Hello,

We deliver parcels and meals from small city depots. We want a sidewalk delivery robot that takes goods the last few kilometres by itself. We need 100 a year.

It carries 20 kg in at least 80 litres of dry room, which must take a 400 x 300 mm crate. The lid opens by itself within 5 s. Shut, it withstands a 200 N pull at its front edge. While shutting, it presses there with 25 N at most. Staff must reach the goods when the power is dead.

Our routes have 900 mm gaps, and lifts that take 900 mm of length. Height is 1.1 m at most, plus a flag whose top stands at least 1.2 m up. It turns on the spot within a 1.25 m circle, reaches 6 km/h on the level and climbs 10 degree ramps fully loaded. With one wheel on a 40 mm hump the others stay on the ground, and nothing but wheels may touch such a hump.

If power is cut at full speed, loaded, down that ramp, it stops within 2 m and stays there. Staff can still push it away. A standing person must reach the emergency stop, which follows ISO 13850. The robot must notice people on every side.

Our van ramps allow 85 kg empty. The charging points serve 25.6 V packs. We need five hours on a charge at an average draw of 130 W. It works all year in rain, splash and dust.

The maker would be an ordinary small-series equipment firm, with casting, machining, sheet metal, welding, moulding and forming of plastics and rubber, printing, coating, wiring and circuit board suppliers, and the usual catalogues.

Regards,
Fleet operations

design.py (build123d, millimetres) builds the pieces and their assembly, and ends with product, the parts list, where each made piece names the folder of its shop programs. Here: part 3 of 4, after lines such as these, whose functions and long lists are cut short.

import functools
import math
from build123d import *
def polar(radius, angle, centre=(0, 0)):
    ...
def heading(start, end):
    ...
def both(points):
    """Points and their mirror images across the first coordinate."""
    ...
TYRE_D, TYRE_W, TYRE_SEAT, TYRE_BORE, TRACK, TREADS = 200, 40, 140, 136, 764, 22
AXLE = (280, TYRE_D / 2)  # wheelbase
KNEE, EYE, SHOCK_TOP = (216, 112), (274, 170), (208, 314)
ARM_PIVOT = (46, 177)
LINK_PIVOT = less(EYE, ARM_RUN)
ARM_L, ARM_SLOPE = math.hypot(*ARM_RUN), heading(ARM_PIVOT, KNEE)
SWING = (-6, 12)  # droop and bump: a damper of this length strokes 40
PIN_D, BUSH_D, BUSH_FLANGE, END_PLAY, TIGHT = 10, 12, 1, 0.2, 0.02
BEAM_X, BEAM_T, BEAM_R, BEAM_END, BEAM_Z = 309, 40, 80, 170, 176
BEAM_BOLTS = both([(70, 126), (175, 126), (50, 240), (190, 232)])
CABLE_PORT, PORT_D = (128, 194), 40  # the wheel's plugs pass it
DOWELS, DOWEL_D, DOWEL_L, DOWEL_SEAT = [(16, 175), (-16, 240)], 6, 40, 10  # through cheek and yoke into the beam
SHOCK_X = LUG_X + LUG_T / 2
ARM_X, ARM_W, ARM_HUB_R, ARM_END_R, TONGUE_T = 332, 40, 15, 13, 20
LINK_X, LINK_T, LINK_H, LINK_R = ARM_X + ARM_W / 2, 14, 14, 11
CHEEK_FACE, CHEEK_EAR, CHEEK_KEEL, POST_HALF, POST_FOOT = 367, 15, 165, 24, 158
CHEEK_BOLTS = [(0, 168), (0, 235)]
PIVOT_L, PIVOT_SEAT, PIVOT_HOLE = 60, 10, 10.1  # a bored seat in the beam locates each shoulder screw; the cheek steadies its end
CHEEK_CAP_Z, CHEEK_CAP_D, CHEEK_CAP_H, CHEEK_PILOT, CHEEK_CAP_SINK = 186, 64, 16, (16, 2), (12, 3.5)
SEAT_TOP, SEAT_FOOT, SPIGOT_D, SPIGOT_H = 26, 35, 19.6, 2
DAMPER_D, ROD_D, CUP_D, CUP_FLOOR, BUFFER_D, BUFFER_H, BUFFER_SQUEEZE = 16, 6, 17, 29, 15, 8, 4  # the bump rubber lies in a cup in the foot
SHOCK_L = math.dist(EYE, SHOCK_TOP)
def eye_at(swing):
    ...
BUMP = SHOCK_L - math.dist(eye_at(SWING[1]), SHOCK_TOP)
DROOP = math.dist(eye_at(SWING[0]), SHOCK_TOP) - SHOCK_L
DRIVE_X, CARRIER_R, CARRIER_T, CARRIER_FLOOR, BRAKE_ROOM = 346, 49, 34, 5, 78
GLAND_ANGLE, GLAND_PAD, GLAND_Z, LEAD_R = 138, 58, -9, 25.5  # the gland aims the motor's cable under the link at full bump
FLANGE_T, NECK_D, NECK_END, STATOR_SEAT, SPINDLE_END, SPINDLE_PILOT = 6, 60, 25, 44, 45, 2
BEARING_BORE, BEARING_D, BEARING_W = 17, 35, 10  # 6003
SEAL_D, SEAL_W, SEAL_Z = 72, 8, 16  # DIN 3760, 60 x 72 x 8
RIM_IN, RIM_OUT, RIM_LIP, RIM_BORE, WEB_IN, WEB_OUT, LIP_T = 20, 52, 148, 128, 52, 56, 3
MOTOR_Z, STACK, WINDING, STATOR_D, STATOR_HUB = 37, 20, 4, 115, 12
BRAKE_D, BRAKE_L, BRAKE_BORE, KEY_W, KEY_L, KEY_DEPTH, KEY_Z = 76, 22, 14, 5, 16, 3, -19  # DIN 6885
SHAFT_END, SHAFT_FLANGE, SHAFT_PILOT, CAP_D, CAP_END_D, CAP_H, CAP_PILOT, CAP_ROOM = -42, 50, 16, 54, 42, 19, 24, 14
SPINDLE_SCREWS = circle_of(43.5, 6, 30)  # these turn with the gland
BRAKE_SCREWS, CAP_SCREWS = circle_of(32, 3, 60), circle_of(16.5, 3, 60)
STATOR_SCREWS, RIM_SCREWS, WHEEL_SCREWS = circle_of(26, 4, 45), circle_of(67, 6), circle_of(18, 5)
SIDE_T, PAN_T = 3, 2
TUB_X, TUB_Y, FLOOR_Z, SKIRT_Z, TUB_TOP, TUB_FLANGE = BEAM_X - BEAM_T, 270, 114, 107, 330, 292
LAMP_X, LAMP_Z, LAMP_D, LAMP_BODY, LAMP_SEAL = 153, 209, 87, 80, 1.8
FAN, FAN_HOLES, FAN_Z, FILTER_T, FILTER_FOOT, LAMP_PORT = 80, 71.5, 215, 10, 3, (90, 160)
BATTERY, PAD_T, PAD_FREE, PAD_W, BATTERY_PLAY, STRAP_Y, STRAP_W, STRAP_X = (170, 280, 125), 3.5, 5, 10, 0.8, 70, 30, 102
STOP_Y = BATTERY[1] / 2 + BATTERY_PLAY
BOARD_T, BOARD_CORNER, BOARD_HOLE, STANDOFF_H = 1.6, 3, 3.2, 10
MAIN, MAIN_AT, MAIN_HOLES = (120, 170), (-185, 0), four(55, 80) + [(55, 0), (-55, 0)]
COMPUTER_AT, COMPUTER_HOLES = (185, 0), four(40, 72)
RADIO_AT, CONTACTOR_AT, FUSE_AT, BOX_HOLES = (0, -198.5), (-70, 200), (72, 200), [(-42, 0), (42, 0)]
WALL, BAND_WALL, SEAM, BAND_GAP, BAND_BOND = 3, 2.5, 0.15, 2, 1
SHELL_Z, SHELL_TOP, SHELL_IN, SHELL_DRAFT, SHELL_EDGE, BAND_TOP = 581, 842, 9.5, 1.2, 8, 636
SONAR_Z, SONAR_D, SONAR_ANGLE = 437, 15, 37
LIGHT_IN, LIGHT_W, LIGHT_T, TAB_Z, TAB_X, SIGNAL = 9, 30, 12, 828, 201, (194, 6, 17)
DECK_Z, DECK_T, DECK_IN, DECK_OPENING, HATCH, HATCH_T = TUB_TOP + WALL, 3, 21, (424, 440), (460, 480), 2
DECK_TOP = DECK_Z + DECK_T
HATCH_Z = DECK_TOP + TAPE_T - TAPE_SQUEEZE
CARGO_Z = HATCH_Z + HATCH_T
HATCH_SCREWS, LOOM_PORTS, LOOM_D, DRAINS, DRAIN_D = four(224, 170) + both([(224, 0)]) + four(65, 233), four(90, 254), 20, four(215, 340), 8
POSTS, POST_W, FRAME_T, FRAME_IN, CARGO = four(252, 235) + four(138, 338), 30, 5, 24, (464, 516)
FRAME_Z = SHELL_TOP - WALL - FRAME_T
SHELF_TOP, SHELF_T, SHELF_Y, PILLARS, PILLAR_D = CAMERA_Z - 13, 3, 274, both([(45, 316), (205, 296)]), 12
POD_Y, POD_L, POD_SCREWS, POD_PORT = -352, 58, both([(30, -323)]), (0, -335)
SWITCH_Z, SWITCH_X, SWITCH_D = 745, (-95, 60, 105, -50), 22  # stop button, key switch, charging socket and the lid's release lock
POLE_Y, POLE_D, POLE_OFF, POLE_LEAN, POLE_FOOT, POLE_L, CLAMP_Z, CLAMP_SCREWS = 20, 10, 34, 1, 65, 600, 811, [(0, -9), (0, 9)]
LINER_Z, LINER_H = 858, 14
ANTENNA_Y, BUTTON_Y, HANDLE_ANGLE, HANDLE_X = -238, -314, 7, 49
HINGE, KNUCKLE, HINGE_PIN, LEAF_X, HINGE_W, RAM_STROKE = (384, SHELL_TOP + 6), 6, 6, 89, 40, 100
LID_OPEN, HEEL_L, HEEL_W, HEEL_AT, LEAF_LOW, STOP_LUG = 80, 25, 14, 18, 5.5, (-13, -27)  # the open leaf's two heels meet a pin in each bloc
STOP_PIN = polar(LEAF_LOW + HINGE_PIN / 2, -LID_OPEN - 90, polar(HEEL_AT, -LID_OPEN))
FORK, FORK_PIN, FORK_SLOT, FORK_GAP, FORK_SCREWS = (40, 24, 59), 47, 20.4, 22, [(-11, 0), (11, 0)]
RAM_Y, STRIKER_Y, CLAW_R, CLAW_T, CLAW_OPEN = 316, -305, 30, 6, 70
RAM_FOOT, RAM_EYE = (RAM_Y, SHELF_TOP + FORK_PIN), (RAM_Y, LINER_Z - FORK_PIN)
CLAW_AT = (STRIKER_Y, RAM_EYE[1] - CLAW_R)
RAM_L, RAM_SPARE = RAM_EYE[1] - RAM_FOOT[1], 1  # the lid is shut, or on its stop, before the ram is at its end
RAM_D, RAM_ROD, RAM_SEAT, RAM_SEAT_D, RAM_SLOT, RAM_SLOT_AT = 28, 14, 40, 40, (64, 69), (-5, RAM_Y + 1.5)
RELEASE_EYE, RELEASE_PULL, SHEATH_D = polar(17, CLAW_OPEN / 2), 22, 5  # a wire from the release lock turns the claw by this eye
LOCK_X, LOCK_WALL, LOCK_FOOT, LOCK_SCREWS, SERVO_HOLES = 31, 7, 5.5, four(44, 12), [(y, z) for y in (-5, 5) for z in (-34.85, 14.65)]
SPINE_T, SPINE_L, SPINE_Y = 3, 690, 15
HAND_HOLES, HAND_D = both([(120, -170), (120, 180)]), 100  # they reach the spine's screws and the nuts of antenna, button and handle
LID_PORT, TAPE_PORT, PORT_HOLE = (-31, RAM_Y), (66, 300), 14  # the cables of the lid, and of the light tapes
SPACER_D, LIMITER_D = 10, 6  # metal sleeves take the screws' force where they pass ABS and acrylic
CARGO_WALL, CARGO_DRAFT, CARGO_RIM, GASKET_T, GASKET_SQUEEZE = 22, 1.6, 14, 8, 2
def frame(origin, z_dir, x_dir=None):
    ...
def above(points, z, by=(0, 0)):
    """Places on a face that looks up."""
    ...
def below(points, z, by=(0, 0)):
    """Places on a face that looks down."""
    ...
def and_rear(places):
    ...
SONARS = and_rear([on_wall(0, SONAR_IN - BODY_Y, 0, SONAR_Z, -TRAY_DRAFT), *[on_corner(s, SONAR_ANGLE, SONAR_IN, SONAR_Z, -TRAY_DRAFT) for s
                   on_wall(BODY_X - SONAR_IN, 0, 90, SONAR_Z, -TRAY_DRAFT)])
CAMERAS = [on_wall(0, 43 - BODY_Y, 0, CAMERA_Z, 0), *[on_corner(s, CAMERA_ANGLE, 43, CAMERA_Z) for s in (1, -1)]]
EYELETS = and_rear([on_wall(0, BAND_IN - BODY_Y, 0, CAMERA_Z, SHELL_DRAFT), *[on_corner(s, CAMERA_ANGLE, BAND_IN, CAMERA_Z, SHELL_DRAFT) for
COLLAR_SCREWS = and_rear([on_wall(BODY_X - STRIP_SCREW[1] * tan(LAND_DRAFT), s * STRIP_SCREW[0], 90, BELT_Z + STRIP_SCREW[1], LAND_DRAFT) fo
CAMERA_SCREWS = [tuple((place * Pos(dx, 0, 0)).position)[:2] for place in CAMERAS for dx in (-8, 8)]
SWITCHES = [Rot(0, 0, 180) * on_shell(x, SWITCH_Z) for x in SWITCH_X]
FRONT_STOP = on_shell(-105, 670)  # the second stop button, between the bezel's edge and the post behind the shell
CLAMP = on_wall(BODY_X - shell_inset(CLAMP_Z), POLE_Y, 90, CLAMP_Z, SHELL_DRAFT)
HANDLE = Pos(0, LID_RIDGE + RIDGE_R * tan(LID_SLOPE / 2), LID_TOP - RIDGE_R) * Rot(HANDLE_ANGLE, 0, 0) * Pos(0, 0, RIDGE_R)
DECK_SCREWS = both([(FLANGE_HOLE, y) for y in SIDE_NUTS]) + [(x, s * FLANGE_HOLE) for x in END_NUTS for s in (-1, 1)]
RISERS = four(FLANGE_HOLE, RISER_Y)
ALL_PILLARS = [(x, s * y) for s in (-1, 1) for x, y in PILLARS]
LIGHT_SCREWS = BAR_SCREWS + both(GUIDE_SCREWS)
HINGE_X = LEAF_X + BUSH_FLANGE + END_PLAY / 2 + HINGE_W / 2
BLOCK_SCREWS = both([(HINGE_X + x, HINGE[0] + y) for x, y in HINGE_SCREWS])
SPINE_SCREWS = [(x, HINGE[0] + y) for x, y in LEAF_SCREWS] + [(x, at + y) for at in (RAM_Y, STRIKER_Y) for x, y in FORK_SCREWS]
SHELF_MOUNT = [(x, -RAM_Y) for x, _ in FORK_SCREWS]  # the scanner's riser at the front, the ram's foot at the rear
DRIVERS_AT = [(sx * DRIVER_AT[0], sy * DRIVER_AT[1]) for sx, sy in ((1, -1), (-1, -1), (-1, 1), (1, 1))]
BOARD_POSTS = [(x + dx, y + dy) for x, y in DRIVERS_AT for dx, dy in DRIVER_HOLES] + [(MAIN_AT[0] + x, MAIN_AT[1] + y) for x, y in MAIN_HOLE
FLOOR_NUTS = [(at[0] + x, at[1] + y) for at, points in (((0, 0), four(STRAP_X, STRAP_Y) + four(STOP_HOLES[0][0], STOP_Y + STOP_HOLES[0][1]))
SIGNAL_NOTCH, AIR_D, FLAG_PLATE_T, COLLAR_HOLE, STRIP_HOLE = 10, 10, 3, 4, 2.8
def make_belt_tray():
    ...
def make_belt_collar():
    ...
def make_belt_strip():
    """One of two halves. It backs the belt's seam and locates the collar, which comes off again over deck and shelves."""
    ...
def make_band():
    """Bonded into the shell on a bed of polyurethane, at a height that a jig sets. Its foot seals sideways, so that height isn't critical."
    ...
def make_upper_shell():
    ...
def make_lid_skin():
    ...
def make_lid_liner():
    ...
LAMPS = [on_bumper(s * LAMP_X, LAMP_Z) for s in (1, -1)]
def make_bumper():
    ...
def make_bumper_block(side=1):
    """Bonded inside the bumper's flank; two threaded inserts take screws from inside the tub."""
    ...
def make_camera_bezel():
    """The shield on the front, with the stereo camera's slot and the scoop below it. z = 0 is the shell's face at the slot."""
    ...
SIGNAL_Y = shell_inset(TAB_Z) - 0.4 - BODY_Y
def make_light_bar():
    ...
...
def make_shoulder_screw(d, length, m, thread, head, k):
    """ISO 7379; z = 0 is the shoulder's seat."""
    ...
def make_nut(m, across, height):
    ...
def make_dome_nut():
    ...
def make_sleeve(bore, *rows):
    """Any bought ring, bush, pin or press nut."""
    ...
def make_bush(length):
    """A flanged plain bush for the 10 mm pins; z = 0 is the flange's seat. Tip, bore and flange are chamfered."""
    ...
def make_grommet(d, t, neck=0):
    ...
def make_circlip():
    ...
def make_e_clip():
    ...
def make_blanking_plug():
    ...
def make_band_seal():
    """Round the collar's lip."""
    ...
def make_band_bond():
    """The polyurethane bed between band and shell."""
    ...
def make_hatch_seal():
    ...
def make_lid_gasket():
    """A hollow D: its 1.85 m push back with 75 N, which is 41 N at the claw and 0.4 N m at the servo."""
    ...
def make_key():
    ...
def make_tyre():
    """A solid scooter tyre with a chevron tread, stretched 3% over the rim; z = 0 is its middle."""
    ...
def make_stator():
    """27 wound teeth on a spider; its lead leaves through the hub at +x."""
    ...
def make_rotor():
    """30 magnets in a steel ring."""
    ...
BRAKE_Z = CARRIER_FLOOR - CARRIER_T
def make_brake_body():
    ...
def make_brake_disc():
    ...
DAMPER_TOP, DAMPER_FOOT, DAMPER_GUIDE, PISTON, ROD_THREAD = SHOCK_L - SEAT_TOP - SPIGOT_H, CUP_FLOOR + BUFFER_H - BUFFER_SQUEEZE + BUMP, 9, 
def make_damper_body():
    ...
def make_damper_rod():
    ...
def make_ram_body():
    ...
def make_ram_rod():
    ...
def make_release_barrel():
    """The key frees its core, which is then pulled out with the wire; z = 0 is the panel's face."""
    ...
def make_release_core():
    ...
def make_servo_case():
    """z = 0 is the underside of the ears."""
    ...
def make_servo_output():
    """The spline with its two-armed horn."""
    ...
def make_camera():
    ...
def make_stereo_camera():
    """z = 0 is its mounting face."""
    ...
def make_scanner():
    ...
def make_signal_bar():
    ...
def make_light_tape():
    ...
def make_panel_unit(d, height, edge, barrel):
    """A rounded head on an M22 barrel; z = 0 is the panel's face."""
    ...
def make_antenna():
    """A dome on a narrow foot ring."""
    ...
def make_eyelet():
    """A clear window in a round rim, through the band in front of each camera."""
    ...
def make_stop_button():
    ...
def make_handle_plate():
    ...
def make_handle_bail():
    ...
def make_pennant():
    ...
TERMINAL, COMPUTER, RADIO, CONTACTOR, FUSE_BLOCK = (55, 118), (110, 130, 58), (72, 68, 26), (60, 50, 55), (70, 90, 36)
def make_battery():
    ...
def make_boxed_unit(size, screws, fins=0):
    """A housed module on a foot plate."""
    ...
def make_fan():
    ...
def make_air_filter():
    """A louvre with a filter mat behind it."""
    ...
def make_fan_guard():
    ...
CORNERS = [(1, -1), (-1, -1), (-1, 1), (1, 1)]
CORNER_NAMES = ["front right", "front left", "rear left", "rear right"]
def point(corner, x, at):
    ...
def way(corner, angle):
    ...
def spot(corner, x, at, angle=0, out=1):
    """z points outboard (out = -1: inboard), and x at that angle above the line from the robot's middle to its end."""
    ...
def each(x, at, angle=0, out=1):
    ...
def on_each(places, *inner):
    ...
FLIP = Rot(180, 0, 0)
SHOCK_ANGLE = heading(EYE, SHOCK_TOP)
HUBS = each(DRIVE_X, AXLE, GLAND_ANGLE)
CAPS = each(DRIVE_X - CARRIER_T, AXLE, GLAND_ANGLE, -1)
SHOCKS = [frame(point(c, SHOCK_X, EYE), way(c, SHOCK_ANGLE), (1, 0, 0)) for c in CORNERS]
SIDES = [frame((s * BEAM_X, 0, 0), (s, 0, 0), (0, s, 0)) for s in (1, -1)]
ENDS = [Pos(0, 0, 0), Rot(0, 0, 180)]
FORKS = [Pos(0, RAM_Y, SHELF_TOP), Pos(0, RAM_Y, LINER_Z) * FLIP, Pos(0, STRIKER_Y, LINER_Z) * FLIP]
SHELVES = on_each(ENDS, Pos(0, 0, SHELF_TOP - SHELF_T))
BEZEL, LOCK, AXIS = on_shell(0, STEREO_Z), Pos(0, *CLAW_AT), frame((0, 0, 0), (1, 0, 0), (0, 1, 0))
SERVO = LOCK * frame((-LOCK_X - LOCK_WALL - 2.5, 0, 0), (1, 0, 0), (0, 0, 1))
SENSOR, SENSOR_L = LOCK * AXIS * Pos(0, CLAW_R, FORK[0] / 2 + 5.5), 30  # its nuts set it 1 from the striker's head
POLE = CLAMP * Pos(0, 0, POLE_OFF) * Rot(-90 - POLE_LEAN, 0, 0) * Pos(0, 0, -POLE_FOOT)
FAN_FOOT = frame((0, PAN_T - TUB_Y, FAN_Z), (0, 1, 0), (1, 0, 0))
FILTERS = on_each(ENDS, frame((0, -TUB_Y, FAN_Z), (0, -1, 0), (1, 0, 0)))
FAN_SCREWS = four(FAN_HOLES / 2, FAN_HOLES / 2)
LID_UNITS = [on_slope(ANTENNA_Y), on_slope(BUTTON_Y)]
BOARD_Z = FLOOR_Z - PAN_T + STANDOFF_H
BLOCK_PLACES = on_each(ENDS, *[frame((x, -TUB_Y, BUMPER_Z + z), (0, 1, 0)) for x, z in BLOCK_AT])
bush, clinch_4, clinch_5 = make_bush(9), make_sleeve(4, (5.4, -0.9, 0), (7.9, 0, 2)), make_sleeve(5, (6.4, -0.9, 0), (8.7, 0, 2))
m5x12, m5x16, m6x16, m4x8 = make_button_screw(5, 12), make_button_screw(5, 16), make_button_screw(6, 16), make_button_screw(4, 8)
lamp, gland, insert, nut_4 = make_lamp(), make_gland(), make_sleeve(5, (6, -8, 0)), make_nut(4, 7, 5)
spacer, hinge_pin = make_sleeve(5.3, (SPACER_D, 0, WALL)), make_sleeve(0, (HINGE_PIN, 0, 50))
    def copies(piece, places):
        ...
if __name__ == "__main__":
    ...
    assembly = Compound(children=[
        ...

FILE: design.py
        *copies(make_grommet(LOOM_D, PAN_T), on_each(ENDS, *[frame((x, -TUB_Y, z), (0, -1, 0)) for x, z in both([LAMP_PORT])])),  # Wall grommet
        *copies(make_side_beam(), SIDES),  # Side beam
        *copies(m6x16, on_each(SIDES, *below(BEAM_BOLTS, -BEAM_T - SIDE_T))),  # Beam screw
        *copies(make_sleeve(0, (DOWEL_D, 0, DOWEL_L)), on_each(SIDES, *above(DOWELS, -DOWEL_SEAT))),  # Cheek dowel
        *copies(make_shock_yoke(), SIDES),  # Shock yoke
        *copies(make_cheek(), on_each(SIDES, Pos(0, 0, CHEEK_FACE - BEAM_X))),  # Cheek
        *copies(make_cap_screw(8, 65), on_each(SIDES, *above(CHEEK_BOLTS, CHEEK_FACE - BEAM_X - CHEEK_SINK[1]))),  # Cheek screw

        *copies(make_shoulder_screw(PIN_D, PIVOT_L, 8, 13, 16, 7), [spot(c, BEAM_X - PIVOT_SEAT, at) for c in CORNERS for at in (ARM_PIVOT, LINK_PIVOT)]),  # Pivot screw
        *copies(make_cheek_cap(), on_each(SIDES, Pos(0, CHEEK_CAP_Z, CHEEK_FACE - BEAM_X))),  # Cheek cap
        *copies(make_button_screw(6, 25), on_each(SIDES, Pos(0, CHEEK_CAP_Z, CHEEK_FACE - BEAM_X + CHEEK_CAP_H - CHEEK_CAP_SINK[1]))),  # Cheek cap screw
        *copies(make_riser(), above([(math.copysign(BEAM_X - 1.5 - RISER_L / 2, x), y) for x, y in RISERS], BEAM_Z + BEAM_R)),  # Riser
        *copies(make_lower_arm(), each(ARM_X, ARM_PIVOT, ARM_SLOPE)),  # Lower arm
        *copies(bush, on_each(each(ARM_X, ARM_PIVOT), Pos(0, 0, ARM_W / 2), Pos(0, 0, -ARM_HUB) * FLIP)),  # Arm bush
        *copies(make_sleeve(0, (PIN_D, 0, ARM_W)), each(ARM_X - ARM_W / 2, KNEE)),  # Knee pin
        *copies(make_upper_link(), each(LINK_X, LINK_PIVOT, ARM_SLOPE)),  # Upper link
        *copies(bush, on_each(each(LINK_X, LINK_PIVOT), Pos(0, 0, 0), Pos(0, 0, -LINK_HUB) * FLIP)),  # Link bush
        *copies(make_bush(LINK_T), each(LINK_X - LINK_T, EYE, out=-1)),  # Eye bush
        *copies(make_top_clevis(), on_each(SHOCKS, Pos(0, 0, SHOCK_L) * FLIP)),  # Top clevis
        *copies(make_foot_clevis(), SHOCKS),  # Foot clevis
        *copies(make_damper_body(), SHOCKS),  # Damper body
        *copies(make_damper_rod(), SHOCKS),  # Damper rod
        *copies(make_sleeve(ROD_D, (BUFFER_D, CUP_FLOOR, CUP_FLOOR + BUFFER_H)), SHOCKS),  # Bump rubber
        *copies(make_spring(), on_each(SHOCKS, Pos(0, 0, SEAT_FOOT))),  # Spring
        *copies(make_eye_pin(), each(EYE_NUT_X, EYE)),  # Eye pin
        *copies(make_top_pin(), each(EYE_NUT_X, SHOCK_TOP)),  # Top pin
        *copies(make_dome_nut(), each(EYE_NUT_X, EYE, out=-1)),  # Eye nut
        *copies(make_dome_nut(), each(EYE_NUT_X, SHOCK_TOP, out=-1)),  # Top nut
        *copies(make_carrier(), each(DRIVE_X, AXLE)[1::2]),  # Carrier
        *copies(make_mirrored_carrier(), each(DRIVE_X, AXLE)[::2]),  # Mirrored carrier
        *copies(make_bush(8), on_each(each(ARM_X, KNEE), Pos(0, 0, ARM_FORK / 2) * FLIP, Pos(0, 0, -ARM_FORK / 2))),  # Knee bush
        *copies(gland, on_each(HUBS, Pos(GLAND_PAD, 0, GLAND_Z) * Rot(0, 90, 0))),  # Carrier gland
        *copies(make_brake_body(), HUBS),  # Brake body
        *copies(make_brake_disc(), HUBS),  # Brake disc
        *copies(make_sunk_screw(4, 12), on_each(HUBS, *below(BRAKE_SCREWS, -CARRIER_T))),  # Brake screw
        *copies(make_encoder_cap(), CAPS),  # Encoder cap
        *copies(make_sleeve(0, (CAP_BORE - 0.4, CAP_ROOM - 4, CAP_ROOM)), CAPS),  # Encoder
        *copies(make_cap_screw(3, 20), on_each(CAPS, *above(CAP_SCREWS, CAP_H - CAP_SINK[1]))),  # Encoder cap screw
        *copies(make_spindle(), HUBS),  # Spindle
        *copies(make_cap_screw(4, 35), on_each(HUBS, *below(SPINDLE_SCREWS, SPINDLE_SINK[1] - CARRIER_T))),  # Spindle screw
        *copies(make_sleeve(22.9, (BEARING_D, 0, BEARING_W)), on_each(HUBS, Pos(0, 0, -SPINDLE_PILOT), Pos(0, 0, SPINDLE_END - BEARING_W))),  # Bearing outer ring
        *copies(make_sleeve(BEARING_BORE, (22.8, 0, BEARING_W)), on_each(HUBS, Pos(0, 0, -SPINDLE_PILOT), Pos(0, 0, SPINDLE_END - BEARING_W))),  # Bearing inner ring
        *copies(make_bearing_spacer(), on_each(HUBS, Pos(0, 0, BEARING_W - SPINDLE_PILOT))),  # Bearing spacer
        *copies(make_stator(), HUBS),  # Stator
        *copies(make_cap_screw(4, 20), on_each(HUBS, *above(STATOR_SCREWS, NECK_END + STATOR_HUB))),  # Stator screw
        *copies(make_wheel_shaft(), HUBS),  # Wheel shaft
        *copies(make_circlip(), on_each(HUBS, Pos(0, 0, -SPINDLE_PILOT - CLIP_W + 0.05))),  # Circlip
        *copies(make_key(), on_each(HUBS, Pos(BRAKE_BORE / 2 - KEY_DEPTH, 0, KEY_Z) * Rot(0, 90, 0))),  # Key
        *copies(make_sleeve(0, (MAGNET[0], 0, MAGNET[1])), on_each(HUBS, Pos(0, 0, SHAFT_END))),  # Encoder magnet
        *copies(make_rim_cover(), HUBS),  # Rim cover
        *copies(make_sleeve(NECK_D, (SEAL_D, SEAL_Z, SEAL_Z + SEAL_W)), HUBS),  # Shaft seal
        *copies(make_rim(), HUBS),  # Rim
        *copies(make_rotor(), HUBS),  # Rotor
        *copies(make_tyre(), [frame(point(c, TRACK / 2, AXLE), (1, 0, 0), (0, 1, 0)) for c in CORNERS]),  # Tyre
        *copies(make_button_screw(5, 10), on_each(HUBS, *above(WHEEL_SCREWS, WEB_OUT))),  # Wheel screw
        *copies(make_button_screw(3, 10), on_each(HUBS, *below(RIM_SCREWS, RIM_IN - LIP_T))),  # Rim screw
        FAN_FOOT * make_fan(),  # Fan-1
        FAN_FOOT * Pos(0, 0, 25) * make_fan_guard(),  # Fan guard-1
        *copies(make_air_filter(), FILTERS),  # Air filter
        *copies(make_button_screw(4, 40), on_each(FILTERS[:1], *above(FAN_SCREWS, FILTER_FOOT))),  # Fan screw
        *copies(nut_4, on_each([FAN_FOOT], *above(FAN_SCREWS, 26.6))),  # Fan nut
        *copies(make_button_screw(4, 12), on_each(FILTERS[1:], *above(FAN_SCREWS, FILTER_FOOT))),  # Filter screw
        *copies(nut_4, on_each(FILTERS[1:], *below(FAN_SCREWS, -PAN_T))),  # Filter nut
        *copies(make_bumper(), ENDS),  # Bumper
        *copies(make_bumper_block(), ENDS),  # Right block
        *copies(make_bumper_block(-1), ENDS),  # Left block
        *copies(insert, BLOCK_PLACES),  # Block insert
        *copies(make_button_screw(5, 10), on_each(BLOCK_PLACES, Pos(0, 0, PAN_T))),  # Bumper screw
        *copies(lamp, on_each(LAMPS, Pos(0, 0, LAMP_SEAL))),  # Head lamp
        *copies(lamp, on_each(and_rear(LAMPS)[2:], Pos(0, 0, LAMP_SEAL))),  # Tail lamp
        *copies(make_sleeve(LAMP_BODY, (LAMP_D, LAMP_SEAL - 2, LAMP_SEAL)), and_rear(LAMPS)),  # Lamp seal
        *copies(make_sleeve(LAMP_BODY, (92, -8, 0)), on_each(and_rear(LAMPS), Pos(0, 0, -WALL - 0.38))),  # Lamp ring
        *copies(make_driver_board(), above(DRIVERS_AT, BOARD_Z)),  # Driver board
        Pos(*MAIN_AT, BOARD_Z) * make_main_board(),  # Main board-1
        *copies(make_cap_screw(3, 6), above(BOARD_POSTS, BOARD_Z + BOARD_T)),  # Board screw
        Pos(*COMPUTER_AT, FLOOR_Z) * make_boxed_unit(COMPUTER, COMPUTER_HOLES, 9),  # Computer-1
        Pos(*RADIO_AT, FLOOR_Z) * make_boxed_unit(RADIO, BOX_HOLES),  # Radio-1
        Pos(*CONTACTOR_AT, FLOOR_Z) * make_boxed_unit(CONTACTOR, BOX_HOLES),  # Contactor-1
        Pos(*FUSE_AT, FLOOR_Z) * make_boxed_unit(FUSE_BLOCK, BOX_HOLES),  # Fuse block-1
        Pos(0, 0, FLOOR_Z) * make_battery_pad(),  # Battery pad-1
        Pos(0, 0, FLOOR_Z + PAD_T) * make_battery(),  # Battery-1
        *copies(make_battery_strap(), above([(0, STRAP_Y), (0, -STRAP_Y)], FLOOR_Z)),  # Battery strap
        *copies(make_battery_stop(), on_each(ENDS, Pos(0, STOP_Y, FLOOR_Z))),  # Battery stop
        *copies(m4x8, above(FLOOR_NUTS[:8], FLOOR_Z + PAN_T) + above(FLOOR_NUTS[8:], FLOOR_Z + 3)),  # Floor screw
        make_belt_tray(),  # Belt tray-1
        make_belt_collar(),  # Belt collar-1
        *copies(make_belt_strip(), ENDS),  # Belt strip
        *copies(make_tapping_screw(3.5, 9.5), COLLAR_SCREWS),  # Collar screw
        make_band_seal(),  # Band seal-1
        *copies(make_sleeve(0, (SONAR_D - 0.2, -18, 0), (18, 0, 1.2), (12, 1.2, 1.8)), SONARS),  # Sonar
        Pos(0, POD_Y, TUB_TOP) * make_speaker_pod(),  # Speaker pod-1
        Pos(0, POD_Y + POD_L / 2, TUB_TOP - 14) * make_sleeve(0, (40, 0, 3), (20, 3, 5.5)),  # Speaker-1
        *copies(make_tapping_screw(4.2, 16), above(POD_SCREWS, DECK_TOP)),  # Pod screw
        Pos(0, 0, DECK_Z) * make_deck(),  # Deck-1
        *copies(clinch_4, below(HATCH_SCREWS, DECK_Z)),  # Hatch nut
        *copies(make_grommet(LOOM_D, DECK_T, 25), above(LOOM_PORTS + [POD_PORT], DECK_TOP)),  # Deck grommet
        *copies(m5x12, above(DECK_SCREWS, DECK_TOP)),  # Deck screw
        *copies(make_cap_screw(6, 90), above(RISERS, DECK_TOP)),  # Riser screw
        Pos(0, 0, DECK_TOP) * make_hatch_seal(),  # Hatch seal-1
        *copies(make_sleeve(4.3, (SPACER_D, 0, HATCH_Z - DECK_TOP)), above(HATCH_SCREWS, DECK_TOP)),  # Hatch spacer
        Pos(0, 0, HATCH_Z) * make_hatch(),  # Hatch-1
        *copies(make_button_screw(4, 10), above(HATCH_SCREWS, CARGO_Z)),  # Hatch screw
        *copies(make_post(), above(POSTS, DECK_TOP)),  # Post
        *copies(make_button_screw(6, 20), below(POSTS, DECK_Z) + above(POSTS, FRAME_Z + FRAME_T)),  # Post screw
        *copies(make_pillar(), above(ALL_PILLARS, DECK_TOP)),  # Pillar
        *copies(m5x12, below(ALL_PILLARS, DECK_Z) + above(ALL_PILLARS, SHELF_TOP)),  # Pillar screw
        *copies(make_sensor_shelf(), SHELVES),  # Sensor shelf
        *copies(make_camera(), and_rear(CAMERAS)),  # Camera
        *copies(make_cap_screw(3, 8), on_each(SHELVES, *below(CAMERA_SCREWS, 0))),  # Camera screw
        Pos(0, -RAM_Y, SHELF_TOP) * make_scanner_riser(),  # Scanner riser-1
        *copies(insert, below(SHELF_MOUNT, SHELF_TOP)),  # Riser insert
        *copies(m5x12, on_each(SHELVES, *below(SHELF_MOUNT, 0))),  # Shelf screw
        Pos(0, SCANNER_Y, SHELF_TOP + SCANNER_H) * make_scanner(),  # Scanner-1
        *copies(make_tapping_screw(2.9, 9.5), above(both([(33, SCANNER_Y)]), SHELF_TOP + SCANNER_H + 3)),  # Scanner screw
        *copies(make_fork(), FORKS),  # Fork
        *copies(make_shoulder_screw(6, 30.2, 5, 9.5, 10, 4.5), on_each(FORKS, frame((-FORK_SLOT / 2, 0, FORK_PIN), (1, 0, 0)))),  # Fork screw
        Pos(0, *RAM_FOOT) * make_ram_body(),  # Ram body-1
        Pos(0, *RAM_FOOT) * make_ram_rod(),  # Ram rod-1
        Pos(0, *RAM_FOOT) * make_ram_sleeve(),  # Ram sleeve-1
        Pos(0, RAM_Y, RAM_FOOT[1] + RAM_SEAT) * make_lid_spring(),  # Lid spring-1
        Pos(0, 0, FRAME_Z) * make_top_frame(),  # Top frame-1
        *copies(clinch_5, below(BLOCK_SCREWS, FRAME_Z)),  # Hinge nut
        *copies(make_grommet(PORT_HOLE, FRAME_T), above(both([TAPE_PORT]), FRAME_Z + FRAME_T)),  # Frame grommet
        LOCK * make_lock_housing(),  # Lock housing-1
        *copies(make_cap_screw(4, 10), below(LOCK_SCREWS, FRAME_Z - LOCK_FOOT, (0, STRIKER_Y))),  # Lock screw
        LOCK * Pos(LOCK_X, 0, 0) * Rot(0, -90, 0) * make_sleeve(8.02, (10, -4.5, 0), (15, 0, BUSH_FLANGE)),  # Lock bush-1
        LOCK * AXIS * Pos(0, 0, RIB_X) * make_sleeve(CLAW_HUB + 0.06, (RIB_BORE, -RIB_T, 0), (23, 0, BUSH_FLANGE)),  # Rib bush-1
        LOCK * AXIS * Pos(0, 0, E_GROOVE[1] + 0.05) * make_e_clip(),  # Claw clip-1
        LOCK * AXIS * make_claw_shaft(),  # Claw shaft-1
        LOCK * AXIS * make_claw(),  # Claw-1
        SERVO * make_servo_case(),  # Servo case-1
        SERVO * make_servo_output(),  # Servo output-1
        *copies(make_tapping_screw(3.5, 9.5), on_each([SERVO], *below([(z, y) for y, z in SERVO_HOLES], 0))),  # Servo screw
        SENSOR * make_sleeve(0, (8, 0, SENSOR_L)),  # Lid sensor-1
        *copies(make_nut(8, 13, 4), on_each([LOCK * AXIS], Pos(0, CLAW_R, LOCK_X) * FLIP, Pos(0, CLAW_R, LOCK_X + LOCK_WALL))),  # Sensor nut
        make_upper_shell(),  # Upper shell-1
        make_band(),  # Band-1
        make_band_bond(),  # Band bond-1
        *copies(make_eyelet(), EYELETS),  # Camera window
        BEZEL * make_camera_bezel(),  # Camera bezel-1
        BEZEL * Pos(0, 0, -9) * make_stereo_camera(),  # Stereo camera-1
        *copies(make_tapping_screw(2.9, 9.5), on_each([BEZEL], *below(both([(94, 0)]), -11))),  # Stereo screw
        *copies(make_stop_button(), [SWITCHES[0], FRONT_STOP]),  # Stop button
        SWITCHES[1] * make_panel_unit(29, 10, 2, 36),  # Key switch-1
        SWITCHES[2] * make_panel_unit(30, 14, 3, 24),  # Charging socket-1
        SWITCHES[3] * make_release_barrel(),  # Release barrel-1
        SWITCHES[3] * make_release_core(),  # Release core-1
        *copies(make_nut(SWITCH_D, 27, 4), on_each(SWITCHES + LID_UNITS + [FRONT_STOP], Pos(0, 0, -WALL) * FLIP)),  # Panel nut
        CLAMP * make_flag_clamp(),  # Flag clamp-1
        CLAMP * Pos(0, 0, -WALL - FLAG_PLATE_T) * make_flag_plate(),  # Flag plate-1
        *copies(make_tapping_screw(4.2, 16), on_each([CLAMP], *below(CLAMP_SCREWS, -WALL - FLAG_PLATE_T))),  # Clamp screw
        CLAMP * Pos(12.5, 0, POLE_OFF + 7) * make_button_screw(4, 20),  # Pole screw-1
        CLAMP * Pos(12.5, 0, POLE_OFF - 7) * FLIP * nut_4,  # Pole nut-1
        POLE * make_sleeve(0, (POLE_D, 0, POLE_L)),  # Flag pole-1
        POLE * Pos(0, 0, POLE_L - 244) * Rot(0, 0, 18) * make_pennant(),  # Pennant-1
        Pos(0, 0, SHELL_TOP) * make_light_bar(),  # Light bar-1
        *copies(make_light_guide(), [Pos(0, 0, SHELL_TOP), Pos(0, 0, SHELL_TOP + LIGHT_T) * Rot(0, 180, 0)]),  # Light guide
        *copies(make_sleeve(4.2, (LIMITER_D, -LIGHT_T - WALL, 0), (12, 0, 1)), above(LIGHT_SCREWS, SHELL_TOP + LIGHT_T)),  # Light sleeve
        *copies(make_button_screw(4, 25), above(LIGHT_SCREWS, SHELL_TOP + LIGHT_T + 1)),  # Light screw
        Pos(0, SIGNAL_Y, SHELL_TOP - 0.5) * make_signal_bar(),  # Signal bar-1
        *copies(make_light_tape(), on_each(ENDS, Pos(0, 0, SHELL_TOP + 0.5))),  # Light tape
        Pos(0, 0, CARGO_Z) * make_cargo_tub(),  # Cargo tub-1
        *copies(make_hinge_block(), [Pos(s * HINGE_X, *HINGE) for s in (1, -1)]),  # Hinge block
        *copies(make_button_screw(5, 25), above(BLOCK_SCREWS, HINGE[1] + KNUCKLE)),  # Hinge screw
        *copies(spacer, above(BLOCK_SCREWS, SHELL_TOP - WALL)),  # Hinge spacer
        *copies(hinge_pin, on_each(across(HINGE_X + HINGE_W / 2, *HINGE), FLIP)),  # Hinge pin
        *copies(hinge_pin, on_each(across(HINGE_X + HINGE_W / 2, HINGE[0] + STOP_PIN[0], HINGE[1] + STOP_PIN[1]), FLIP)),  # Stop pin
        Pos(0, *HINGE) * make_hinge_leaf(),  # Hinge leaf-1
        *copies(make_sleeve(HINGE_PIN + 0.02, (8, -9, 0), (12, 0, BUSH_FLANGE)), on_each([Pos(0, *HINGE)], *LEAF_ENDS)),  # Hinge bush
        make_lid_liner(),  # Lid liner-1
        Pos(0, 0, LINER_Z - GASKET_T) * make_lid_gasket(),  # Lid gasket-1
        Pos(0, SPINE_Y, LINER_Z + WALL) * make_lid_spine(),  # Lid spine-1
        *copies(m5x16, above(SPINE_SCREWS, LINER_Z + WALL + SPINE_T)),  # Spine screw
        *copies(spacer, above(SPINE_SCREWS, LINER_Z)),  # Spine spacer
        Pos(*LID_PORT, LINER_Z + WALL + SPINE_T) * make_grommet(PORT_HOLE, WALL + SPINE_T),  # Lid grommet-1
        *copies(make_blanking_plug(), below(HAND_HOLES, LINER_Z)),  # Liner plug
        make_lid_skin(),  # Lid skin-1
        LID_UNITS[0] * make_antenna(),  # Antenna-1
        LID_UNITS[1] * make_panel_unit(52, 7, 4, 14),  # Lid button-1
        HANDLE * make_handle_plate(),  # Handle plate-1
        HANDLE * make_handle_bail(),  # Handle bail-1
        *copies(make_button_screw(4, 12), on_each([HANDLE], *above(both([(HANDLE_X, 0)]), 2))),  # Handle screw
        *copies(nut_4, on_each([HANDLE], *below(both([(HANDLE_X, 0)]), -WALL - 0.02))),  # Handle nut
    ])

    # ---- The product

    def n(piece, *numbers):
        return [f"{piece}-{k}" for k in numbers or (1,)]

    def all_of(piece, count, first=1):
        return n(piece, *range(first, first + count))

    def at_corner(k, *pieces):
        """The copies of one corner; a piece is a name, or a name and its number to a corner."""
        return [name for p in pieces for piece, count in [p if isinstance(p, tuple) else (p, 1)] for name in all_of(piece, count, k * count + 1)]

    def made(material, finish, *names):
        return {name: {"folder": name.lower().replace(" ", "_"), "material": material, "finish": finish} for name in names}

    def unit(name, material, finish, grams, **more):
        return {"bought": name, "material": material, "finish": finish, "grams": grams, **more}

    def thread(male, d, pitch, start, end):
        return {"male": male, "d": d, "pitch": pitch, "from": list(start), "to": list(end)}

    def panel_unit(name, finish, grams, length=12):
        return unit(name, "PA6", finish, grams, threads=[thread(True, SWITCH_D, 1.5, (0, 0, -1), (0, 0, -length))])

    def put(names, source=(0, 0, 1), travel=40):
        return {"put": names, "from": [round(v, 5) for v in source], "travel": travel}

    def out_of(place, sign=1):
        return [sign * v for v in Plane(place).z_dir]

    def group(name, steps, source=(0, 0, 1), travel=40):
        return [{"group": name, "steps": steps}, put(["@" + name], source, travel)]

    def join(kind, firsts, seconds):
        return [[a, seconds[k * len(seconds) // len(firsts)], kind] for k, a in enumerate(firsts)]

    ALU, SHEET, STAINLESS, BRIGHT, WHITE, BLACK = "aluminium 6061-T6", "aluminium 5052-H32", "stainless steel 303", "aluminium", "#f2f3f6 paint", "#1c1d20 paint"
    MOTOR = "frameless outer-rotor hub motor 128 x 20, 24 V, 6.5 N m, 19 N m peak, 18 A, Hall sensors and thermistor"
    BRAKE, DAMPER = "slim twin-disc spring-applied brake 8 N m, 24 V 10 W, bore 14, 76 x 22", "oil damper 16 x 70, stroke 40, rod 6 with M6, body with M8"
    RAM = "inline electric linear actuator 24 V 1.2 A, 300 N, 30 mm/s, stroke 100, steep screw that back-drives at 80 N, 2000 N static"
    RELEASE, SPACER = "keyed emergency release lock 22 mm with pull wire in a 5 mm sheath", unit("spacer sleeve 5.3 x 10 x 3, aluminium", "aluminium", "aluminium", 0.5)
    SERVO_UNIT, FLAG, FOLDING = "waterproof digital servo 40 x 20, 6 V, 180 deg, 2 N m", "safety flag on a 10 mm glass-fibre pole", "folding handle 118 mm, stainless"
    BUSH = unit("flanged plain bush 10 x 12 x 10, flange 18, plastic", "filled pa6 with solid lubricant", "dark grey plastic", 0.7)
    LAMP_THREAD = [thread(True, LAMP_BODY, 2, (0, 0, -1), (0, 0, -18))]

    # Screws and dome nuts are stainless; all that have no lock nut, and the dampers' ends, go in with medium threadlocker (a nylon patch near plastics)
    # The bearings are 6003-2RS C3 and the pins stainless; the encoder's magnet is magnetised across its diameter
    standard = {
        "ISO7380 M3x10": ["Rim screw"], "ISO7380 M4x8": ["Floor screw"], "ISO7380 M4x10": ["Hatch screw"], "ISO7380 M4x12": ["Handle screw", "Filter screw"], "ISO7380 M4x20": ["Pole screw"],
        "ISO7380 M4x25": ["Light screw"], "ISO7380 M4x40": ["Fan screw"], "ISO2338 6x40": ["Cheek dowel"],
        "ISO7380 M5x10": ["Wheel screw", "Bumper screw"], "ISO7380 M5x12": ["Deck screw", "Pillar screw", "Shelf screw"], "ISO7380 M5x16": ["Spine screw"], "ISO7380 M5x25": ["Hinge screw"],
        "ISO7380 M6x16": ["Beam screw"], "ISO7380 M6x20": ["Post screw"], "ISO7380 M6x25": ["Cheek cap screw"], "ISO4762 M3x6": ["Board screw"], "ISO4762 M3x8": ["Camera screw"],
        "ISO4762 M3x20": ["Encoder cap screw"], "ISO4762 M4x10": ["Lock screw"], "ISO4762 M4x20": ["Stator screw"], "ISO4762 M4x35": ["Spindle screw"], "ISO4762 M6x90": ["Riser screw"],
        "ISO4762 M8x65": ["Cheek screw"], "ISO10642 M4x12": ["Brake screw"], "TAPPING 2.9x9.5": ["Scanner screw", "Stereo screw"], "TAPPING 3.5x9.5": ["Servo screw", "Collar screw"],
        "TAPPING 4.2x16": ["Pod screw", "Clamp screw"], "ISO10511 M4": ["Fan nut", "Filter nut", "Handle nut", "Pole nut"], "DIN1587 M8": ["Eye nut", "Top nut"], "CLINCH M4": ["Floor nut", "Hatch nut"],
        "CLINCH M5": ["Flange nut", "Hinge nut"], "STANDOFF M3x10": ["Standoff"], "INSERT M5x8": ["Block insert", "Riser insert"], "ISO2338 10x40": ["Knee pin"], "ISO2338 6x50": ["Hinge pin", "Stop pin"],
        "BEARING 6003": ["Bearing outer ring", "Bearing inner ring"], "MAGNET 6x3": ["Encoder magnet"], "DIN6799 8": ["Claw clip"], "ISO4035 M8x1": ["Sensor nut"],
    }
    # The band is smoked PC that lets the scanner's infrared and the cameras' light through
    pieces = {
        **made("ABS", WHITE, "Belt tray", "Belt collar", "Upper shell", "Lid skin"), **made("ABS", "light grey plastic", "Lid liner", "Belt strip"), **made("PC-ABS", "#2a2a2b paint", "Bumper"),
        **made("PC", "#34363b smoked plastic", "Band"), **made("acrylic", "clear", "Light bar", "Light guide"), **made("PA12", WHITE, "Camera bezel"), **made("PA12", "light grey plastic", "Speaker pod"),
        **made("PA12", "black plastic", "Right block", "Left block", "Flag clamp", "Scanner riser", "Lock housing"), **made("foam", "dark grey foam", "Cargo tub", "Battery pad"),
        **made(SHEET, BLACK, "Floor pan", "Side wall"), **made(SHEET, BRIGHT, "Battery strap", "Battery stop", "Deck", "Hatch", "Sensor shelf", "Top frame", "Lid spine", "Flag plate"),
        **made("aluminium 6063-T6", BRIGHT, "Post"), **made("aluminium 6063-T6", "grey paint", "Riser"),
        **made(ALU, BRIGHT, "Pillar", "Side beam", "Shock yoke", "Cheek", "Cheek cap", "Lower arm", "Upper link", "Carrier", "Mirrored carrier", "Spindle", "Bearing spacer", "Encoder cap", "Rim", "Rim cover", "Fork", "Hinge block", "Hinge leaf"),
        **made(ALU, "#23252b anodised", "Top clevis", "Foot clevis", "Ram sleeve"), **made(STAINLESS, "stainless steel", "Eye pin", "Top pin", "Wheel shaft", "Claw shaft"),
        **made("stainless steel 304", "stainless steel", "Claw"), **made("spring steel", "#c9bb84 paint", "Spring", "Lid spring"), **made("FR4", "green plastic", "Driver board", "Main board"),
        **{name: {"bought": size} for size, names in standard.items() for name in names},
        "Carrier gland": unit("sealed nylon cable gland M12 x 1.5, insert for three leads", "PA6", "black plastic", 4, threads=[thread(True, 12, 1.5, (0, 0, 0), (0, 0, -8))]),
        "Tub gland": unit("split cable gland M40 x 1.5 for leads with plugs, with strain relief, IP66", "PA6", "black plastic", 38, threads=[thread(True, PORT_D, 1.5, (0, 0, 0), (0, 0, -11))]),
        "Gland nut": unit("gland lock nut M40 x 1.5, aluminium", "aluminium", "aluminium", 9, threads=[thread(False, PORT_D, 1.5, (0, 0, 0), (0, 0, 6))]),
        "Floor drain": unit("push-in rubber one-way drain valve, 8 mm hole, 2 mm panel", "rubber", "black rubber", 1, flexible=True),
        "Air filter": unit("louvre with filter mat for an 80 mm fan, IP54", "ABS", "black plastic", 35),
        "Bump rubber": unit("bump stop ring 6 x 15 x 8, microcellular polyurethane", "foam", "black rubber", 1),
        "Hatch spacer": unit("spacer sleeve 4.3 x 10 x 2, aluminium", "aluminium", "aluminium", 0.3), "Hinge spacer": SPACER, "Spine spacer": SPACER,
        "Light sleeve": unit("flanged compression limiter M4, 6 x 15, flange 12, aluminium", "aluminium", "aluminium", 0.9),
        "Lid gasket": unit("self-adhesive hollow D seal 10 x 8, soft EPDM sponge, 40 N/m at 2 mm", "foam", "dark grey foam", 30, flexible=True),
        "Lid grommet": unit("push-in rubber grommet, 14 mm hole, 10.5 mm bore, 6 mm panel", "rubber", "black rubber", 1, flexible=True),
        "Band bond": unit("elastic polyurethane adhesive, bead 12 x 1", "rubber", "black rubber", 36, flexible=True),
        "Camera window": unit("camera window 20 mm, clear, in a black rim", "PC", "#1c1d22 plastic", 1),
        "Release barrel": panel_unit(RELEASE, "chrome", 55), "Release core": unit(RELEASE, "brass", "nickel", 35),
        "Panel nut": unit("panel nut M22 x 1.5", "PA6", "black plastic", 1.5, threads=[thread(False, SWITCH_D, 1.5, (0, 0, 0), (0, 0, 4))]),
        "Wall grommet": unit("push-in rubber grommet, 20 mm hole, 15 mm bore, 2 mm panel", "rubber", "black rubber", 2, flexible=True),
        "Deck grommet": unit("push-in rubber sleeve grommet 25 high, 20 mm hole, 15 mm bore, 3 mm panel", "rubber", "black rubber", 6, flexible=True),
        "Frame grommet": unit("push-in rubber grommet, 14 mm hole, 10.5 mm bore, 5 mm panel", "rubber", "black rubber", 1, flexible=True),
        "Liner plug": unit("push-in rubber blanking plug, 100 mm hole, 3 mm panel", "rubber", "light grey rubber", 25, flexible=True),
        **{name: unit("self-adhesive EPDM foam tape 6 x 3", "foam", "black foam", grams, flexible=True) for name, grams in (("Band seal", 7), ("Hatch seal", 5))},
        "Rib bush": {**BUSH, "bought": "flanged plain bush 15 x 17 x 9, flange 23, plastic"},
        "Fan guard": unit("wire finger guard for an 80 mm fan", "steel", "chrome", 16),
        "Pivot screw": unit("shoulder screw 10 x 60, M8, ISO 7379, stainless", "stainless steel", "stainless steel", 51, threads=[thread(True, 8, 1.25, (0, 0, 0), (0, 0, -13))]),
        "Fork screw": unit("shoulder screw 6 x 30, M5, ISO 7379, stainless", "stainless steel", "stainless steel", 11, threads=[thread(True, 5, 0.8, (0, 0, 0), (0, 0, -9.5))]),
        "Arm bush": BUSH, "Link bush": BUSH, "Knee bush": {**BUSH, "bought": "flanged plain bush 10 x 12 x 9, flange 18, plastic"}, "Eye bush": {**BUSH, "bought": "flanged plain bush 10 x 12 x 15, flange 18, plastic"},
        "Lock bush": {**BUSH, "bought": "flanged plain bush 8 x 10 x 5.5, flange 15, plastic"}, "Hinge bush": {**BUSH, "bought": "flanged plain bush 6 x 8 x 10, flange 12, plastic"},
        "Damper body": unit(DAMPER, "steel", "chrome", 70, threads=[thread(True, 8, 1.25, (0, 0, DAMPER_TOP), (0, 0, DAMPER_TOP + 9))]),
        "Damper rod": unit(DAMPER, "steel", "chrome", 20, threads=[thread(True, ROD_D, 1, (0, 0, CUP_FLOOR), (0, 0, CUP_FLOOR - ROD_THREAD))]),
        "Brake body": unit(BRAKE, "mild steel S235", "zinc steel", 430, threads=[thread(False, 4, 0.7, (x, y, BRAKE_Z), (x, y, BRAKE_Z + 9)) for x, y in BRAKE_SCREWS]),
        "Brake disc": unit(BRAKE, "steel hub, two lined discs", "blackened steel", 70),
        "Encoder": unit("magnetic encoder module 20 mm, 4096 steps, 5 V", "FR4", "green plastic", 3),
        "Stator": unit(MOTOR, "electrical steel and copper", "copper", 980), "Rotor": unit(MOTOR, "steel and neodymium", "nickel", 330),
        "Circlip": unit("shaft circlip DIN 471 17 x 1, groove 16.2 x 1.1", "spring steel", "blackened steel", 0.8, flexible=True),
        "Key": unit("parallel key DIN6885 A 5 x 5 x 16, steel C45", "steel C45", "steel", 3),
        "Shaft seal": unit("rotary shaft seal 60 x 72 x 8, type A, nbr", "rubber NBR", "black rubber", 20),
        "Tyre": unit("solid scooter tyre 200 x 40", "rubber", "#3b3c3f rubber", 560),
        "Fan": unit("axial fan 80 x 80 x 25, 24 V 2 W, 64 m3/h", "PBT", "black plastic", 85),
        "Head lamp": unit("round LED head lamp 87 mm, 7 LEDs, 24 V (10 to 30 V) 7 W, IP67", "PC", "#b4b8c6 plastic", 130, threads=LAMP_THREAD),
        "Tail lamp": unit("round LED tail lamp 87 mm, 7 LEDs, 24 V (10 to 30 V) 2 W, IP67", "PC", "#b01820 plastic", 130, threads=LAMP_THREAD),
        "Lamp seal": unit("flat sealing washer 80 x 87 x 2, EPDM", "rubber EPDM", "black rubber", 2, flexible=True),
        "Lamp ring": unit("lamp retaining ring M80 x 2", "PA6", "black plastic", 14, threads=[thread(False, LAMP_BODY, 2, (0, 0, 0), (0, 0, -8))]),
        "Computer": unit("embedded computer with heat sink, 12 V 25 W", "aluminium", "#23252b anodised", 900),
        "Radio": unit("LTE and Wi-Fi router, 12 V 4 W", "aluminium", "blue paint", 180),
        "Contactor": unit("DC contactor 100 A, coil 24 V 3 W", "PA6", "black plastic", 260),
        "Fuse block": unit("fuse block with 80 A main fuse, two buses of four and three ways, and negative bus, 32 V", "PA6", "red plastic", 190),
        "Battery": unit("LiFePO4 battery 25.6 V 30 Ah of 3C cells, 90 A, with protection board, thermistor and carrying grip", "ABS", "blue plastic", 6600),
        "Sonar": unit("ultrasonic range sensor 15 mm, 12 V, IP67", "PBT", "#c4c7cd plastic", 12),
        "Speaker": unit("waterproof loudspeaker 40 mm, 8 ohm, 1 W", "steel", "black plastic", 9),
        "Camera": unit("wide-angle USB camera 26 mm, 5 V 1 W, IP67", "aluminium", "#23252b anodised", 30, threads=[thread(False, 3, 0.5, (x, -13, 0), (x, -6, 0)) for x in (-8, 8)]),
        "Stereo camera": unit("stereo camera, 120 mm base, USB, 5 V 2 W, IP65", "aluminium", "#101012 plastic", 165),
        "Scanner": unit("2D laser scanner 54 mm, 5 V 2 W, IP65", "PC", "black plastic", 105),
        "Ram body": unit(RAM, "aluminium", "aluminium", 380), "Ram rod": unit(RAM, "stainless steel", "chrome", 130),
        "Servo case": unit(SERVO_UNIT, "pa6, glass-filled", "black plastic", 58.8), "Servo output": unit(SERVO_UNIT, "brass", "brass", 3),
        "Lid sensor": unit("inductive proximity switch M8 x 30, 3 mm range, NPN, 12 V", "stainless steel", "stainless steel", 12, threads=[thread(True, 8, 1, (0, 0, 0), (0, 0, SENSOR_L))]),
        "Stop button": panel_unit("low-profile emergency stop button 22 mm, IP65, 2 NC, 24 V 6 A", "red plastic", 45),
        "Key switch": panel_unit("panel key switch 22 mm, 2 poles, 3 positions (push with spring return, off, run), 24 V 10 A", "chrome", 50),
        "Charging socket": panel_unit("charging socket 22 mm with cap, 2 pins, 30 V 10 A", "black plastic", 25),
        "Antenna": panel_unit("satellite and LTE dome antenna 74 mm, M22 stud, 5 V", "#3a3a44 plastic", 110),
        "Lid button": panel_unit("touch button and card reader 52 mm, M22 stud, 5 V", "#44464e plastic", 35),
        "Flag pole": unit(FLAG, "glass fibre", "black plastic", 85), "Pennant": unit(FLAG, "fabric", "#f1e6e6 fabric", 8),
        "Signal bar": unit("LED bar module 194 mm, ten red LEDs, 12 V 2 W", "PC", "#ff2a48 plastic", 22),
        "Light tape": unit("side-emitting LED tape, green, 12 V 4 W", "polyurethane", "#35e08a plastic", 22),
        "Handle plate": unit(FOLDING, "stainless steel", "stainless steel", 75), "Handle bail": unit(FOLDING, "stainless steel", "stainless steel", 45),
    }

    UPWARD, DOWNWARD, RIGHT, LEFT, FRONT, REAR = (0, 0, 1), (0, 0, -1), (1, 0, 0), (-1, 0, 0), (0, -1, 0), (0, 1, 0)
    LEAN_AT = [heading(eye_at(s), SHOCK_TOP) - SHOCK_ANGLE for s in range(SWING[0], SWING[1] + 1)]
    LEVER_R, RAM_BASE = math.dist(HINGE, RAM_EYE), math.dist(HINGE, RAM_FOOT)

    RAM_ANGLE = math.degrees(math.acos((LEVER_R ** 2 + RAM_BASE ** 2 - RAM_L ** 2) / (2 * LEVER_R * RAM_BASE)))
    RAM_TRAVEL = math.dist(polar(LEVER_R, RAM_ANGLE + LID_OPEN), (RAM_BASE, 0)) - RAM_L
    bodies, joints, loops, stops, springs, drives, joins, corner_order = {"frame": ["Floor pan-1"]}, [], [], [], [], [], [], []
    for k, (corner, name) in enumerate(zip(CORNERS, CORNER_NAMES)):
        def c(*names):
            return at_corner(k, *names)

        carrier = n("Carrier" if k % 2 else "Mirrored carrier", k // 2 + 1)
        axis, outward, inward, endward = [corner[1], 0, 0], (corner[0], 0, 0), (-corner[0], 0, 0), (0, corner[1], 0)
        up_shock, down_shock, radial = way(corner, SHOCK_ANGLE), way(corner, SHOCK_ANGLE + 180), way(corner, GLAND_ANGLE)
        outer_rings, inner_rings = c(("Bearing outer ring", 2)), c(("Bearing inner ring", 2))
        bodies |= {
            f"{name} arm": c("Lower arm", ("Arm bush", 2), ("Knee bush", 2)), f"{name} link": c("Upper link", ("Link bush", 2), "Eye bush"),
            f"{name} damper": c("Top clevis", "Damper body"), f"{name} rod": c("Foot clevis", "Damper rod", "Bump rubber"),
            f"{name} carrier": carrier + outer_rings + c("Knee pin", "Eye pin", "Eye nut", "Carrier gland", "Brake body", ("Brake screw", 3), "Encoder cap", "Encoder", ("Encoder cap screw", 3), "Spindle", ("Spindle screw", 6), "Stator", ("Stator screw", 4)),
            f"{name} wheel": inner_rings + c("Wheel shaft", "Bearing spacer", "Circlip", "Key", "Encoder magnet", "Brake disc", "Rim cover", "Shaft seal", "Rim", "Rotor", "Tyre", ("Wheel screw", 5), ("Rim screw", 6)),
        }

        def hinge(joint, on, moves, x, at, **more):
            return {"name": f"{name} {joint}", "type": "hinge", "on": on if on == "frame" else f"{name} {on}", "moves": f"{name} {moves}", "at": point(corner, x, at), "axis": axis, **more}

        joints += [
            hinge("arm", "frame", "arm", ARM_X, ARM_PIVOT, range=list(SWING), holds_by="load"), hinge("knee", "arm", "carrier", ARM_X, KNEE, range=[-SWING[1], -SWING[0]]),
            hinge("link", "frame", "link", LINK_X - LINK_T / 2, LINK_PIVOT, range=list(SWING)),
            hinge("shock", "frame", "damper", SHOCK_X, SHOCK_TOP, range=[min(LEAN_AT), max(LEAN_AT)]),
            {"name": f"{name} stroke", "type": "slide", "on": f"{name} damper", "moves": f"{name} rod", "at": point(corner, SHOCK_X, EYE), "axis": up_shock, "range": [-DROOP, BUMP]},
            {**hinge("wheel", "carrier", "wheel", TRACK / 2, AXLE), "axis": RIGHT},
        ]
        loops += [{"between": [f"{name} {body}", f"{name} carrier"], "at": point(corner, x, EYE), "axis": axis} for body, x in (("link", LINK_X - LINK_T / 2), ("rod", SHOCK_X))]
        stops += [{"joint": f"{name} stroke", "at": end, "between": c("Damper rod", "Damper body")} for end in (-DROOP, BUMP)]  # at full bump the rubber is squeezed to half its height
        springs.append({"copy": c("Spring")[0], "from": [f"{name} rod", list((SHOCKS[k] * Pos(0, 0, SEAT_FOOT)).position)], "to": [f"{name} damper", list((SHOCKS[k] * Pos(0, 0, SHOCK_L - SEAT_TOP)).position)]})
        # The four brakes give 32 N m with the power off: twice what the laden robot asks on 10 degrees, where they stop it from full speed in 1.4 m.
        drives.append({"joint": f"{name} wheel", "by": c("Stator", "Rotor"), "rated": 6.5, "peak": 19, "speed": 205 * 6, "brake": True})
        joins += (join("press", c(("Arm bush", 2), ("Knee bush", 2)), c("Lower arm")) + join("press", c(("Link bush", 2), "Eye bush"), c("Upper link")) + join("press", c("Knee pin"), carrier)
                  + join("press", inner_rings + c("Key"), c("Wheel shaft")) + join("press", c("Shaft seal"), c("Rim cover"))
                  + join("snap", c("Circlip"), c("Wheel shaft")) + join("glue", c("Encoder magnet"), c("Wheel shaft")) + join("glue", c("Encoder"), c("Encoder cap")) + join("glue", c("Rotor"), c("Rim")) + join("press", c("Tyre"), c("Rim")))
        module = [
            {"put": c("Spindle")}, *group(f"{name} cover", [{"put": c("Rim cover")}, put(c("Shaft seal"), inward, 12)], outward, 45), put(c("Stator"), outward, 35), put(c(("Stator screw", 4)), outward, 45),
            *group(f"{name} shaft", [{"put": c("Wheel shaft")}, put([outer_rings[1], inner_rings[1]], inward, 95), put(c("Bearing spacer"), inward, 85)], outward, 105),
            put([outer_rings[0], inner_rings[0]], inward, 55), put(c("Circlip"), inward, 45), put(c("Key"), radial, 50), put(c("Encoder magnet"), inward, 8),
            *group(f"{name} rim", [{"put": c("Rim")}, put(c("Rotor"), inward, 40), put(c("Tyre"), inward, 55)], outward, 55), put(c(("Wheel screw", 5)), outward, 15), put(c(("Rim screw", 6)), inward, 15),
        ]
        shock = [{"put": c("Damper body", "Damper rod")}, put(c("Top clevis"), up_shock, 15), put(c("Bump rubber"), down_shock, 25), put(c("Spring"), down_shock, 120), put(c("Foot clevis"), down_shock, 20)]
        knee_bushes = [{"put": [copy], "path": [[9 * v for v in side], [round(30 * v, 2) for v in way(corner, ARM_SLOPE)]]} for copy, side in zip(c(("Knee bush", 2)), (inward, outward))]
        corner_order += group(f"{name} corner", [
            {"put": carrier}, put(c("Carrier gland"), radial, 15),
            *group(f"{name} encoder", [{"put": c("Encoder cap")}, put(c("Encoder"), outward, 20)], inward, 15), put(c(("Encoder cap screw", 3)), inward, 30),
            put(c("Brake body", "Brake disc"), outward, 35), put(c(("Brake screw", 3)), inward, 15),
            *group(f"{name} lower arm", [{"put": c("Lower arm")}, put(c(("Arm bush", 2))[:1], outward, 12), put(c(("Arm bush", 2))[1:], inward, 12), *knee_bushes], way(corner, 180 + ARM_SLOPE), 40), put(c("Knee pin"), outward, 45),
            *group(f"{name} coil-over", shock, up_shock, 30),
            *group(f"{name} upper link", [{"put": c("Upper link")}, put(c(("Link bush", 2))[:1], outward, 12), put(c(("Link bush", 2))[1:] + c("Eye bush"), inward, 18)], outward, 30),
            put(c("Eye pin"), outward, 55), put(c("Eye nut"), inward, 12), *group(f"{name} drive", module, outward, 50), put(c(("Spindle screw", 6)), inward, 45),
        ], endward, 300) + [put(c(("Pivot screw", 2)), outward, 80), put(c("Top pin"), outward, 45), put(c("Top nut"), inward, 12)]

    bodies |= {
        "lid": n("Hinge leaf") + n("Hinge bush", 1, 2) + n("Fork", 2, 3) + n("Fork screw", 2, 3) + all_of("Spine screw", 8) + all_of("Spine spacer", 8) + n("Panel nut", 5, 6) + n("Handle screw", 1, 2) + n("Handle nut", 1, 2) + all_of("Liner plug", 4)
        + [f"{piece}-1" for piece in ("Lid liner", "Lid gasket", "Lid grommet", "Lid spine", "Lid skin", "Antenna", "Lid button", "Handle plate")],
        "bail": n("Handle bail"), "ram": n("Ram body"), "ram rod": n("Ram rod") + n("Ram sleeve"), "release core": n("Release core"), "claw": n("Claw") + n("Claw shaft") + n("Claw clip") + n("Servo output"),
    }
    UNLOCKED = {"claw": CLAW_OPEN}
    joints += [
        {"name": "claw", "type": "hinge", "on": "frame", "moves": "claw", "at": [0, *CLAW_AT], "axis": LEFT, "range": [0, CLAW_OPEN]},
        {"name": "lid", "type": "hinge", "on": "frame", "moves": "lid", "at": [0, *HINGE], "axis": LEFT, "range": [0, LID_OPEN], "after": UNLOCKED},
        {"name": "ram foot", "type": "hinge", "on": "frame", "moves": "ram", "at": [0, *RAM_FOOT], "axis": LEFT, "range": [-2.1, 3.8], "after": UNLOCKED},
        {"name": "ram", "type": "slide", "on": "ram", "moves": "ram rod", "at": [0, *RAM_EYE], "axis": UPWARD, "range": [0, RAM_TRAVEL], "after": UNLOCKED},
        {"name": "handle", "type": "hinge", "on": "lid", "moves": "bail", "at": list((HANDLE * Pos(0, 0, 8)).position), "axis": LEFT, "slack": True},
        # With no power, the key frees this core; a pull of 20 mm on it opens the claw, and the handle then lifts the lid with about 15 N. Its wire is slack when the servo works.
        {"name": "release", "type": "slide", "on": "frame", "moves": "release core", "at": list(SWITCHES[3].position), "axis": out_of(SWITCHES[3]), "range": [0, RELEASE_PULL], "holds_by": "hand"},
    ]
    loops.append({"between": ["ram rod", "lid"], "at": [0, *RAM_EYE], "axis": RIGHT})
    stops.append({"joint": "lid", "at": LID_OPEN, "between": ["Hinge leaf-1", "Stop pin-1"]})
    springs.append({"copy": "Lid spring-1", "from": ["ram", [0, RAM_Y, RAM_FOOT[1] + RAM_SEAT]], "to": ["ram rod", [0, RAM_Y, RAM_FOOT[1] + SLEEVE_Z]]})
    # The ram's full force only lifts, against snow or wind or with a broken spring. It shuts the balanced lid with 180 N at most, a limit that its bridge sets in hardware:
    # 17 N on a finger at the front edge, 130 N at 100 mm from the hinge. With the power off it gives way to a hand.
    drives += [{"joint": "ram", "by": ["Ram body-1", "Ram rod-1"], "rated": 300, "peak": 360, "speed": 30},
               {"joint": "claw", "by": ["Servo case-1", "Servo output-1"], "rated": 0.65, "peak": 2, "speed": 375}]
    # The upper body drains through the deck's corners; the base is sealed below it. Belt tray and deck are bedded in butyl on the tub's flange, and the looms in their sleeve grommets
    # Sonars are bedded in silicone, and the faces between carrier, spindle, encoder cap, rim and rim cover have flange sealant
    joins += (
        join("weld", n("Side wall", 1, 2), n("Floor pan"))  # TIG fillets, inside and below
        + join("press", all_of("Standoff", len(BOARD_POSTS)) + all_of("Floor nut", len(FLOOR_NUTS)) + all_of("Flange nut", 4, 7), n("Floor pan")) + join("press", n("Flange nut", 1, 3, 5, 2, 4, 6), n("Side wall", 1, 2))
        + join("press", all_of("Hatch nut", len(HATCH_SCREWS)), n("Deck")) + join("press", all_of("Hinge nut", 4), n("Top frame")) + join("snap", all_of("Wall grommet", 4) + all_of("Floor drain", 4), n("Floor pan")) + join("snap", all_of("Deck grommet", 5), n("Deck")) + join("snap", n("Frame grommet", 1, 2), n("Top frame"))
        + join("press", n("Block insert", 1, 4, 5, 8), n("Right block", 1, 2)) + join("press", n("Block insert", 2, 3, 6, 7), n("Left block", 1, 2)) + join("press", n("Riser insert", 1, 2), n("Scanner riser"))
        + join("glue", n("Right block", 1, 2), n("Bumper", 1, 2)) + join("glue", n("Left block", 1, 2), n("Bumper", 1, 2)) + join("glue", n("Battery pad"), n("Floor pan"))
        + join("glue", n("Belt strip", 1, 2) + all_of("Sonar", 8), n("Belt tray")) + join("glue", n("Speaker"), n("Speaker pod")) + join("glue", n("Band bond") + n("Camera bezel"), n("Upper shell")) + join("glue", n("Band"), n("Band bond"))
        + join("glue", n("Signal bar"), n("Light bar")) + join("glue", n("Light tape", 1, 2), n("Light guide", 1, 2)) + join("glue", n("Lid gasket") + n("Lid spine") + n("Lid skin"), n("Lid liner"))
        + join("press", n("Lock bush") + n("Rib bush"), n("Lock housing")) + join("snap", n("Claw clip"), n("Claw shaft")) + join("snap", all_of("Liner plug", 4), n("Lid liner")) + join("glue", n("Band seal"), n("Belt collar"))
        + join("glue", n("Gland nut", 1, 4, 2, 3), n("Side wall", 1, 2)) + join("press", all_of("Cheek dowel", 4), n("Side beam", 1, 2)) + join("glue", all_of("Camera window", 6), n("Band"))
        + join("glue", n("Hatch seal") + all_of("Hatch spacer", len(HATCH_SCREWS)), n("Deck")) + join("glue", n("Ram sleeve"), n("Ram rod")) + join("snap", n("Lid grommet"), n("Lid liner")) + join("press", n("Stop pin", 1, 2), n("Hinge block", 1, 2))
        + join("press", n("Hinge pin", 1, 2), n("Hinge block", 1, 2)) + join("press", n("Hinge bush", 1, 2), n("Hinge leaf")) + join("clamp", n("Flag pole"), n("Flag clamp")) + join("rests", n("Cargo tub"), n("Hatch"))
    )

    def one_by_one(piece, places, travel, sign=1, first=1):
        return [put(n(piece, first + k), out_of(place, sign), travel) for k, place in enumerate(places)]

    def from_inside(names, place):
        """Down through the cargo mouth, and out to that place on the shell."""
        return {"put": names, "path": [[round(130 * v, 2) for v in out_of(place, -1)], [0, 0, 200]]}
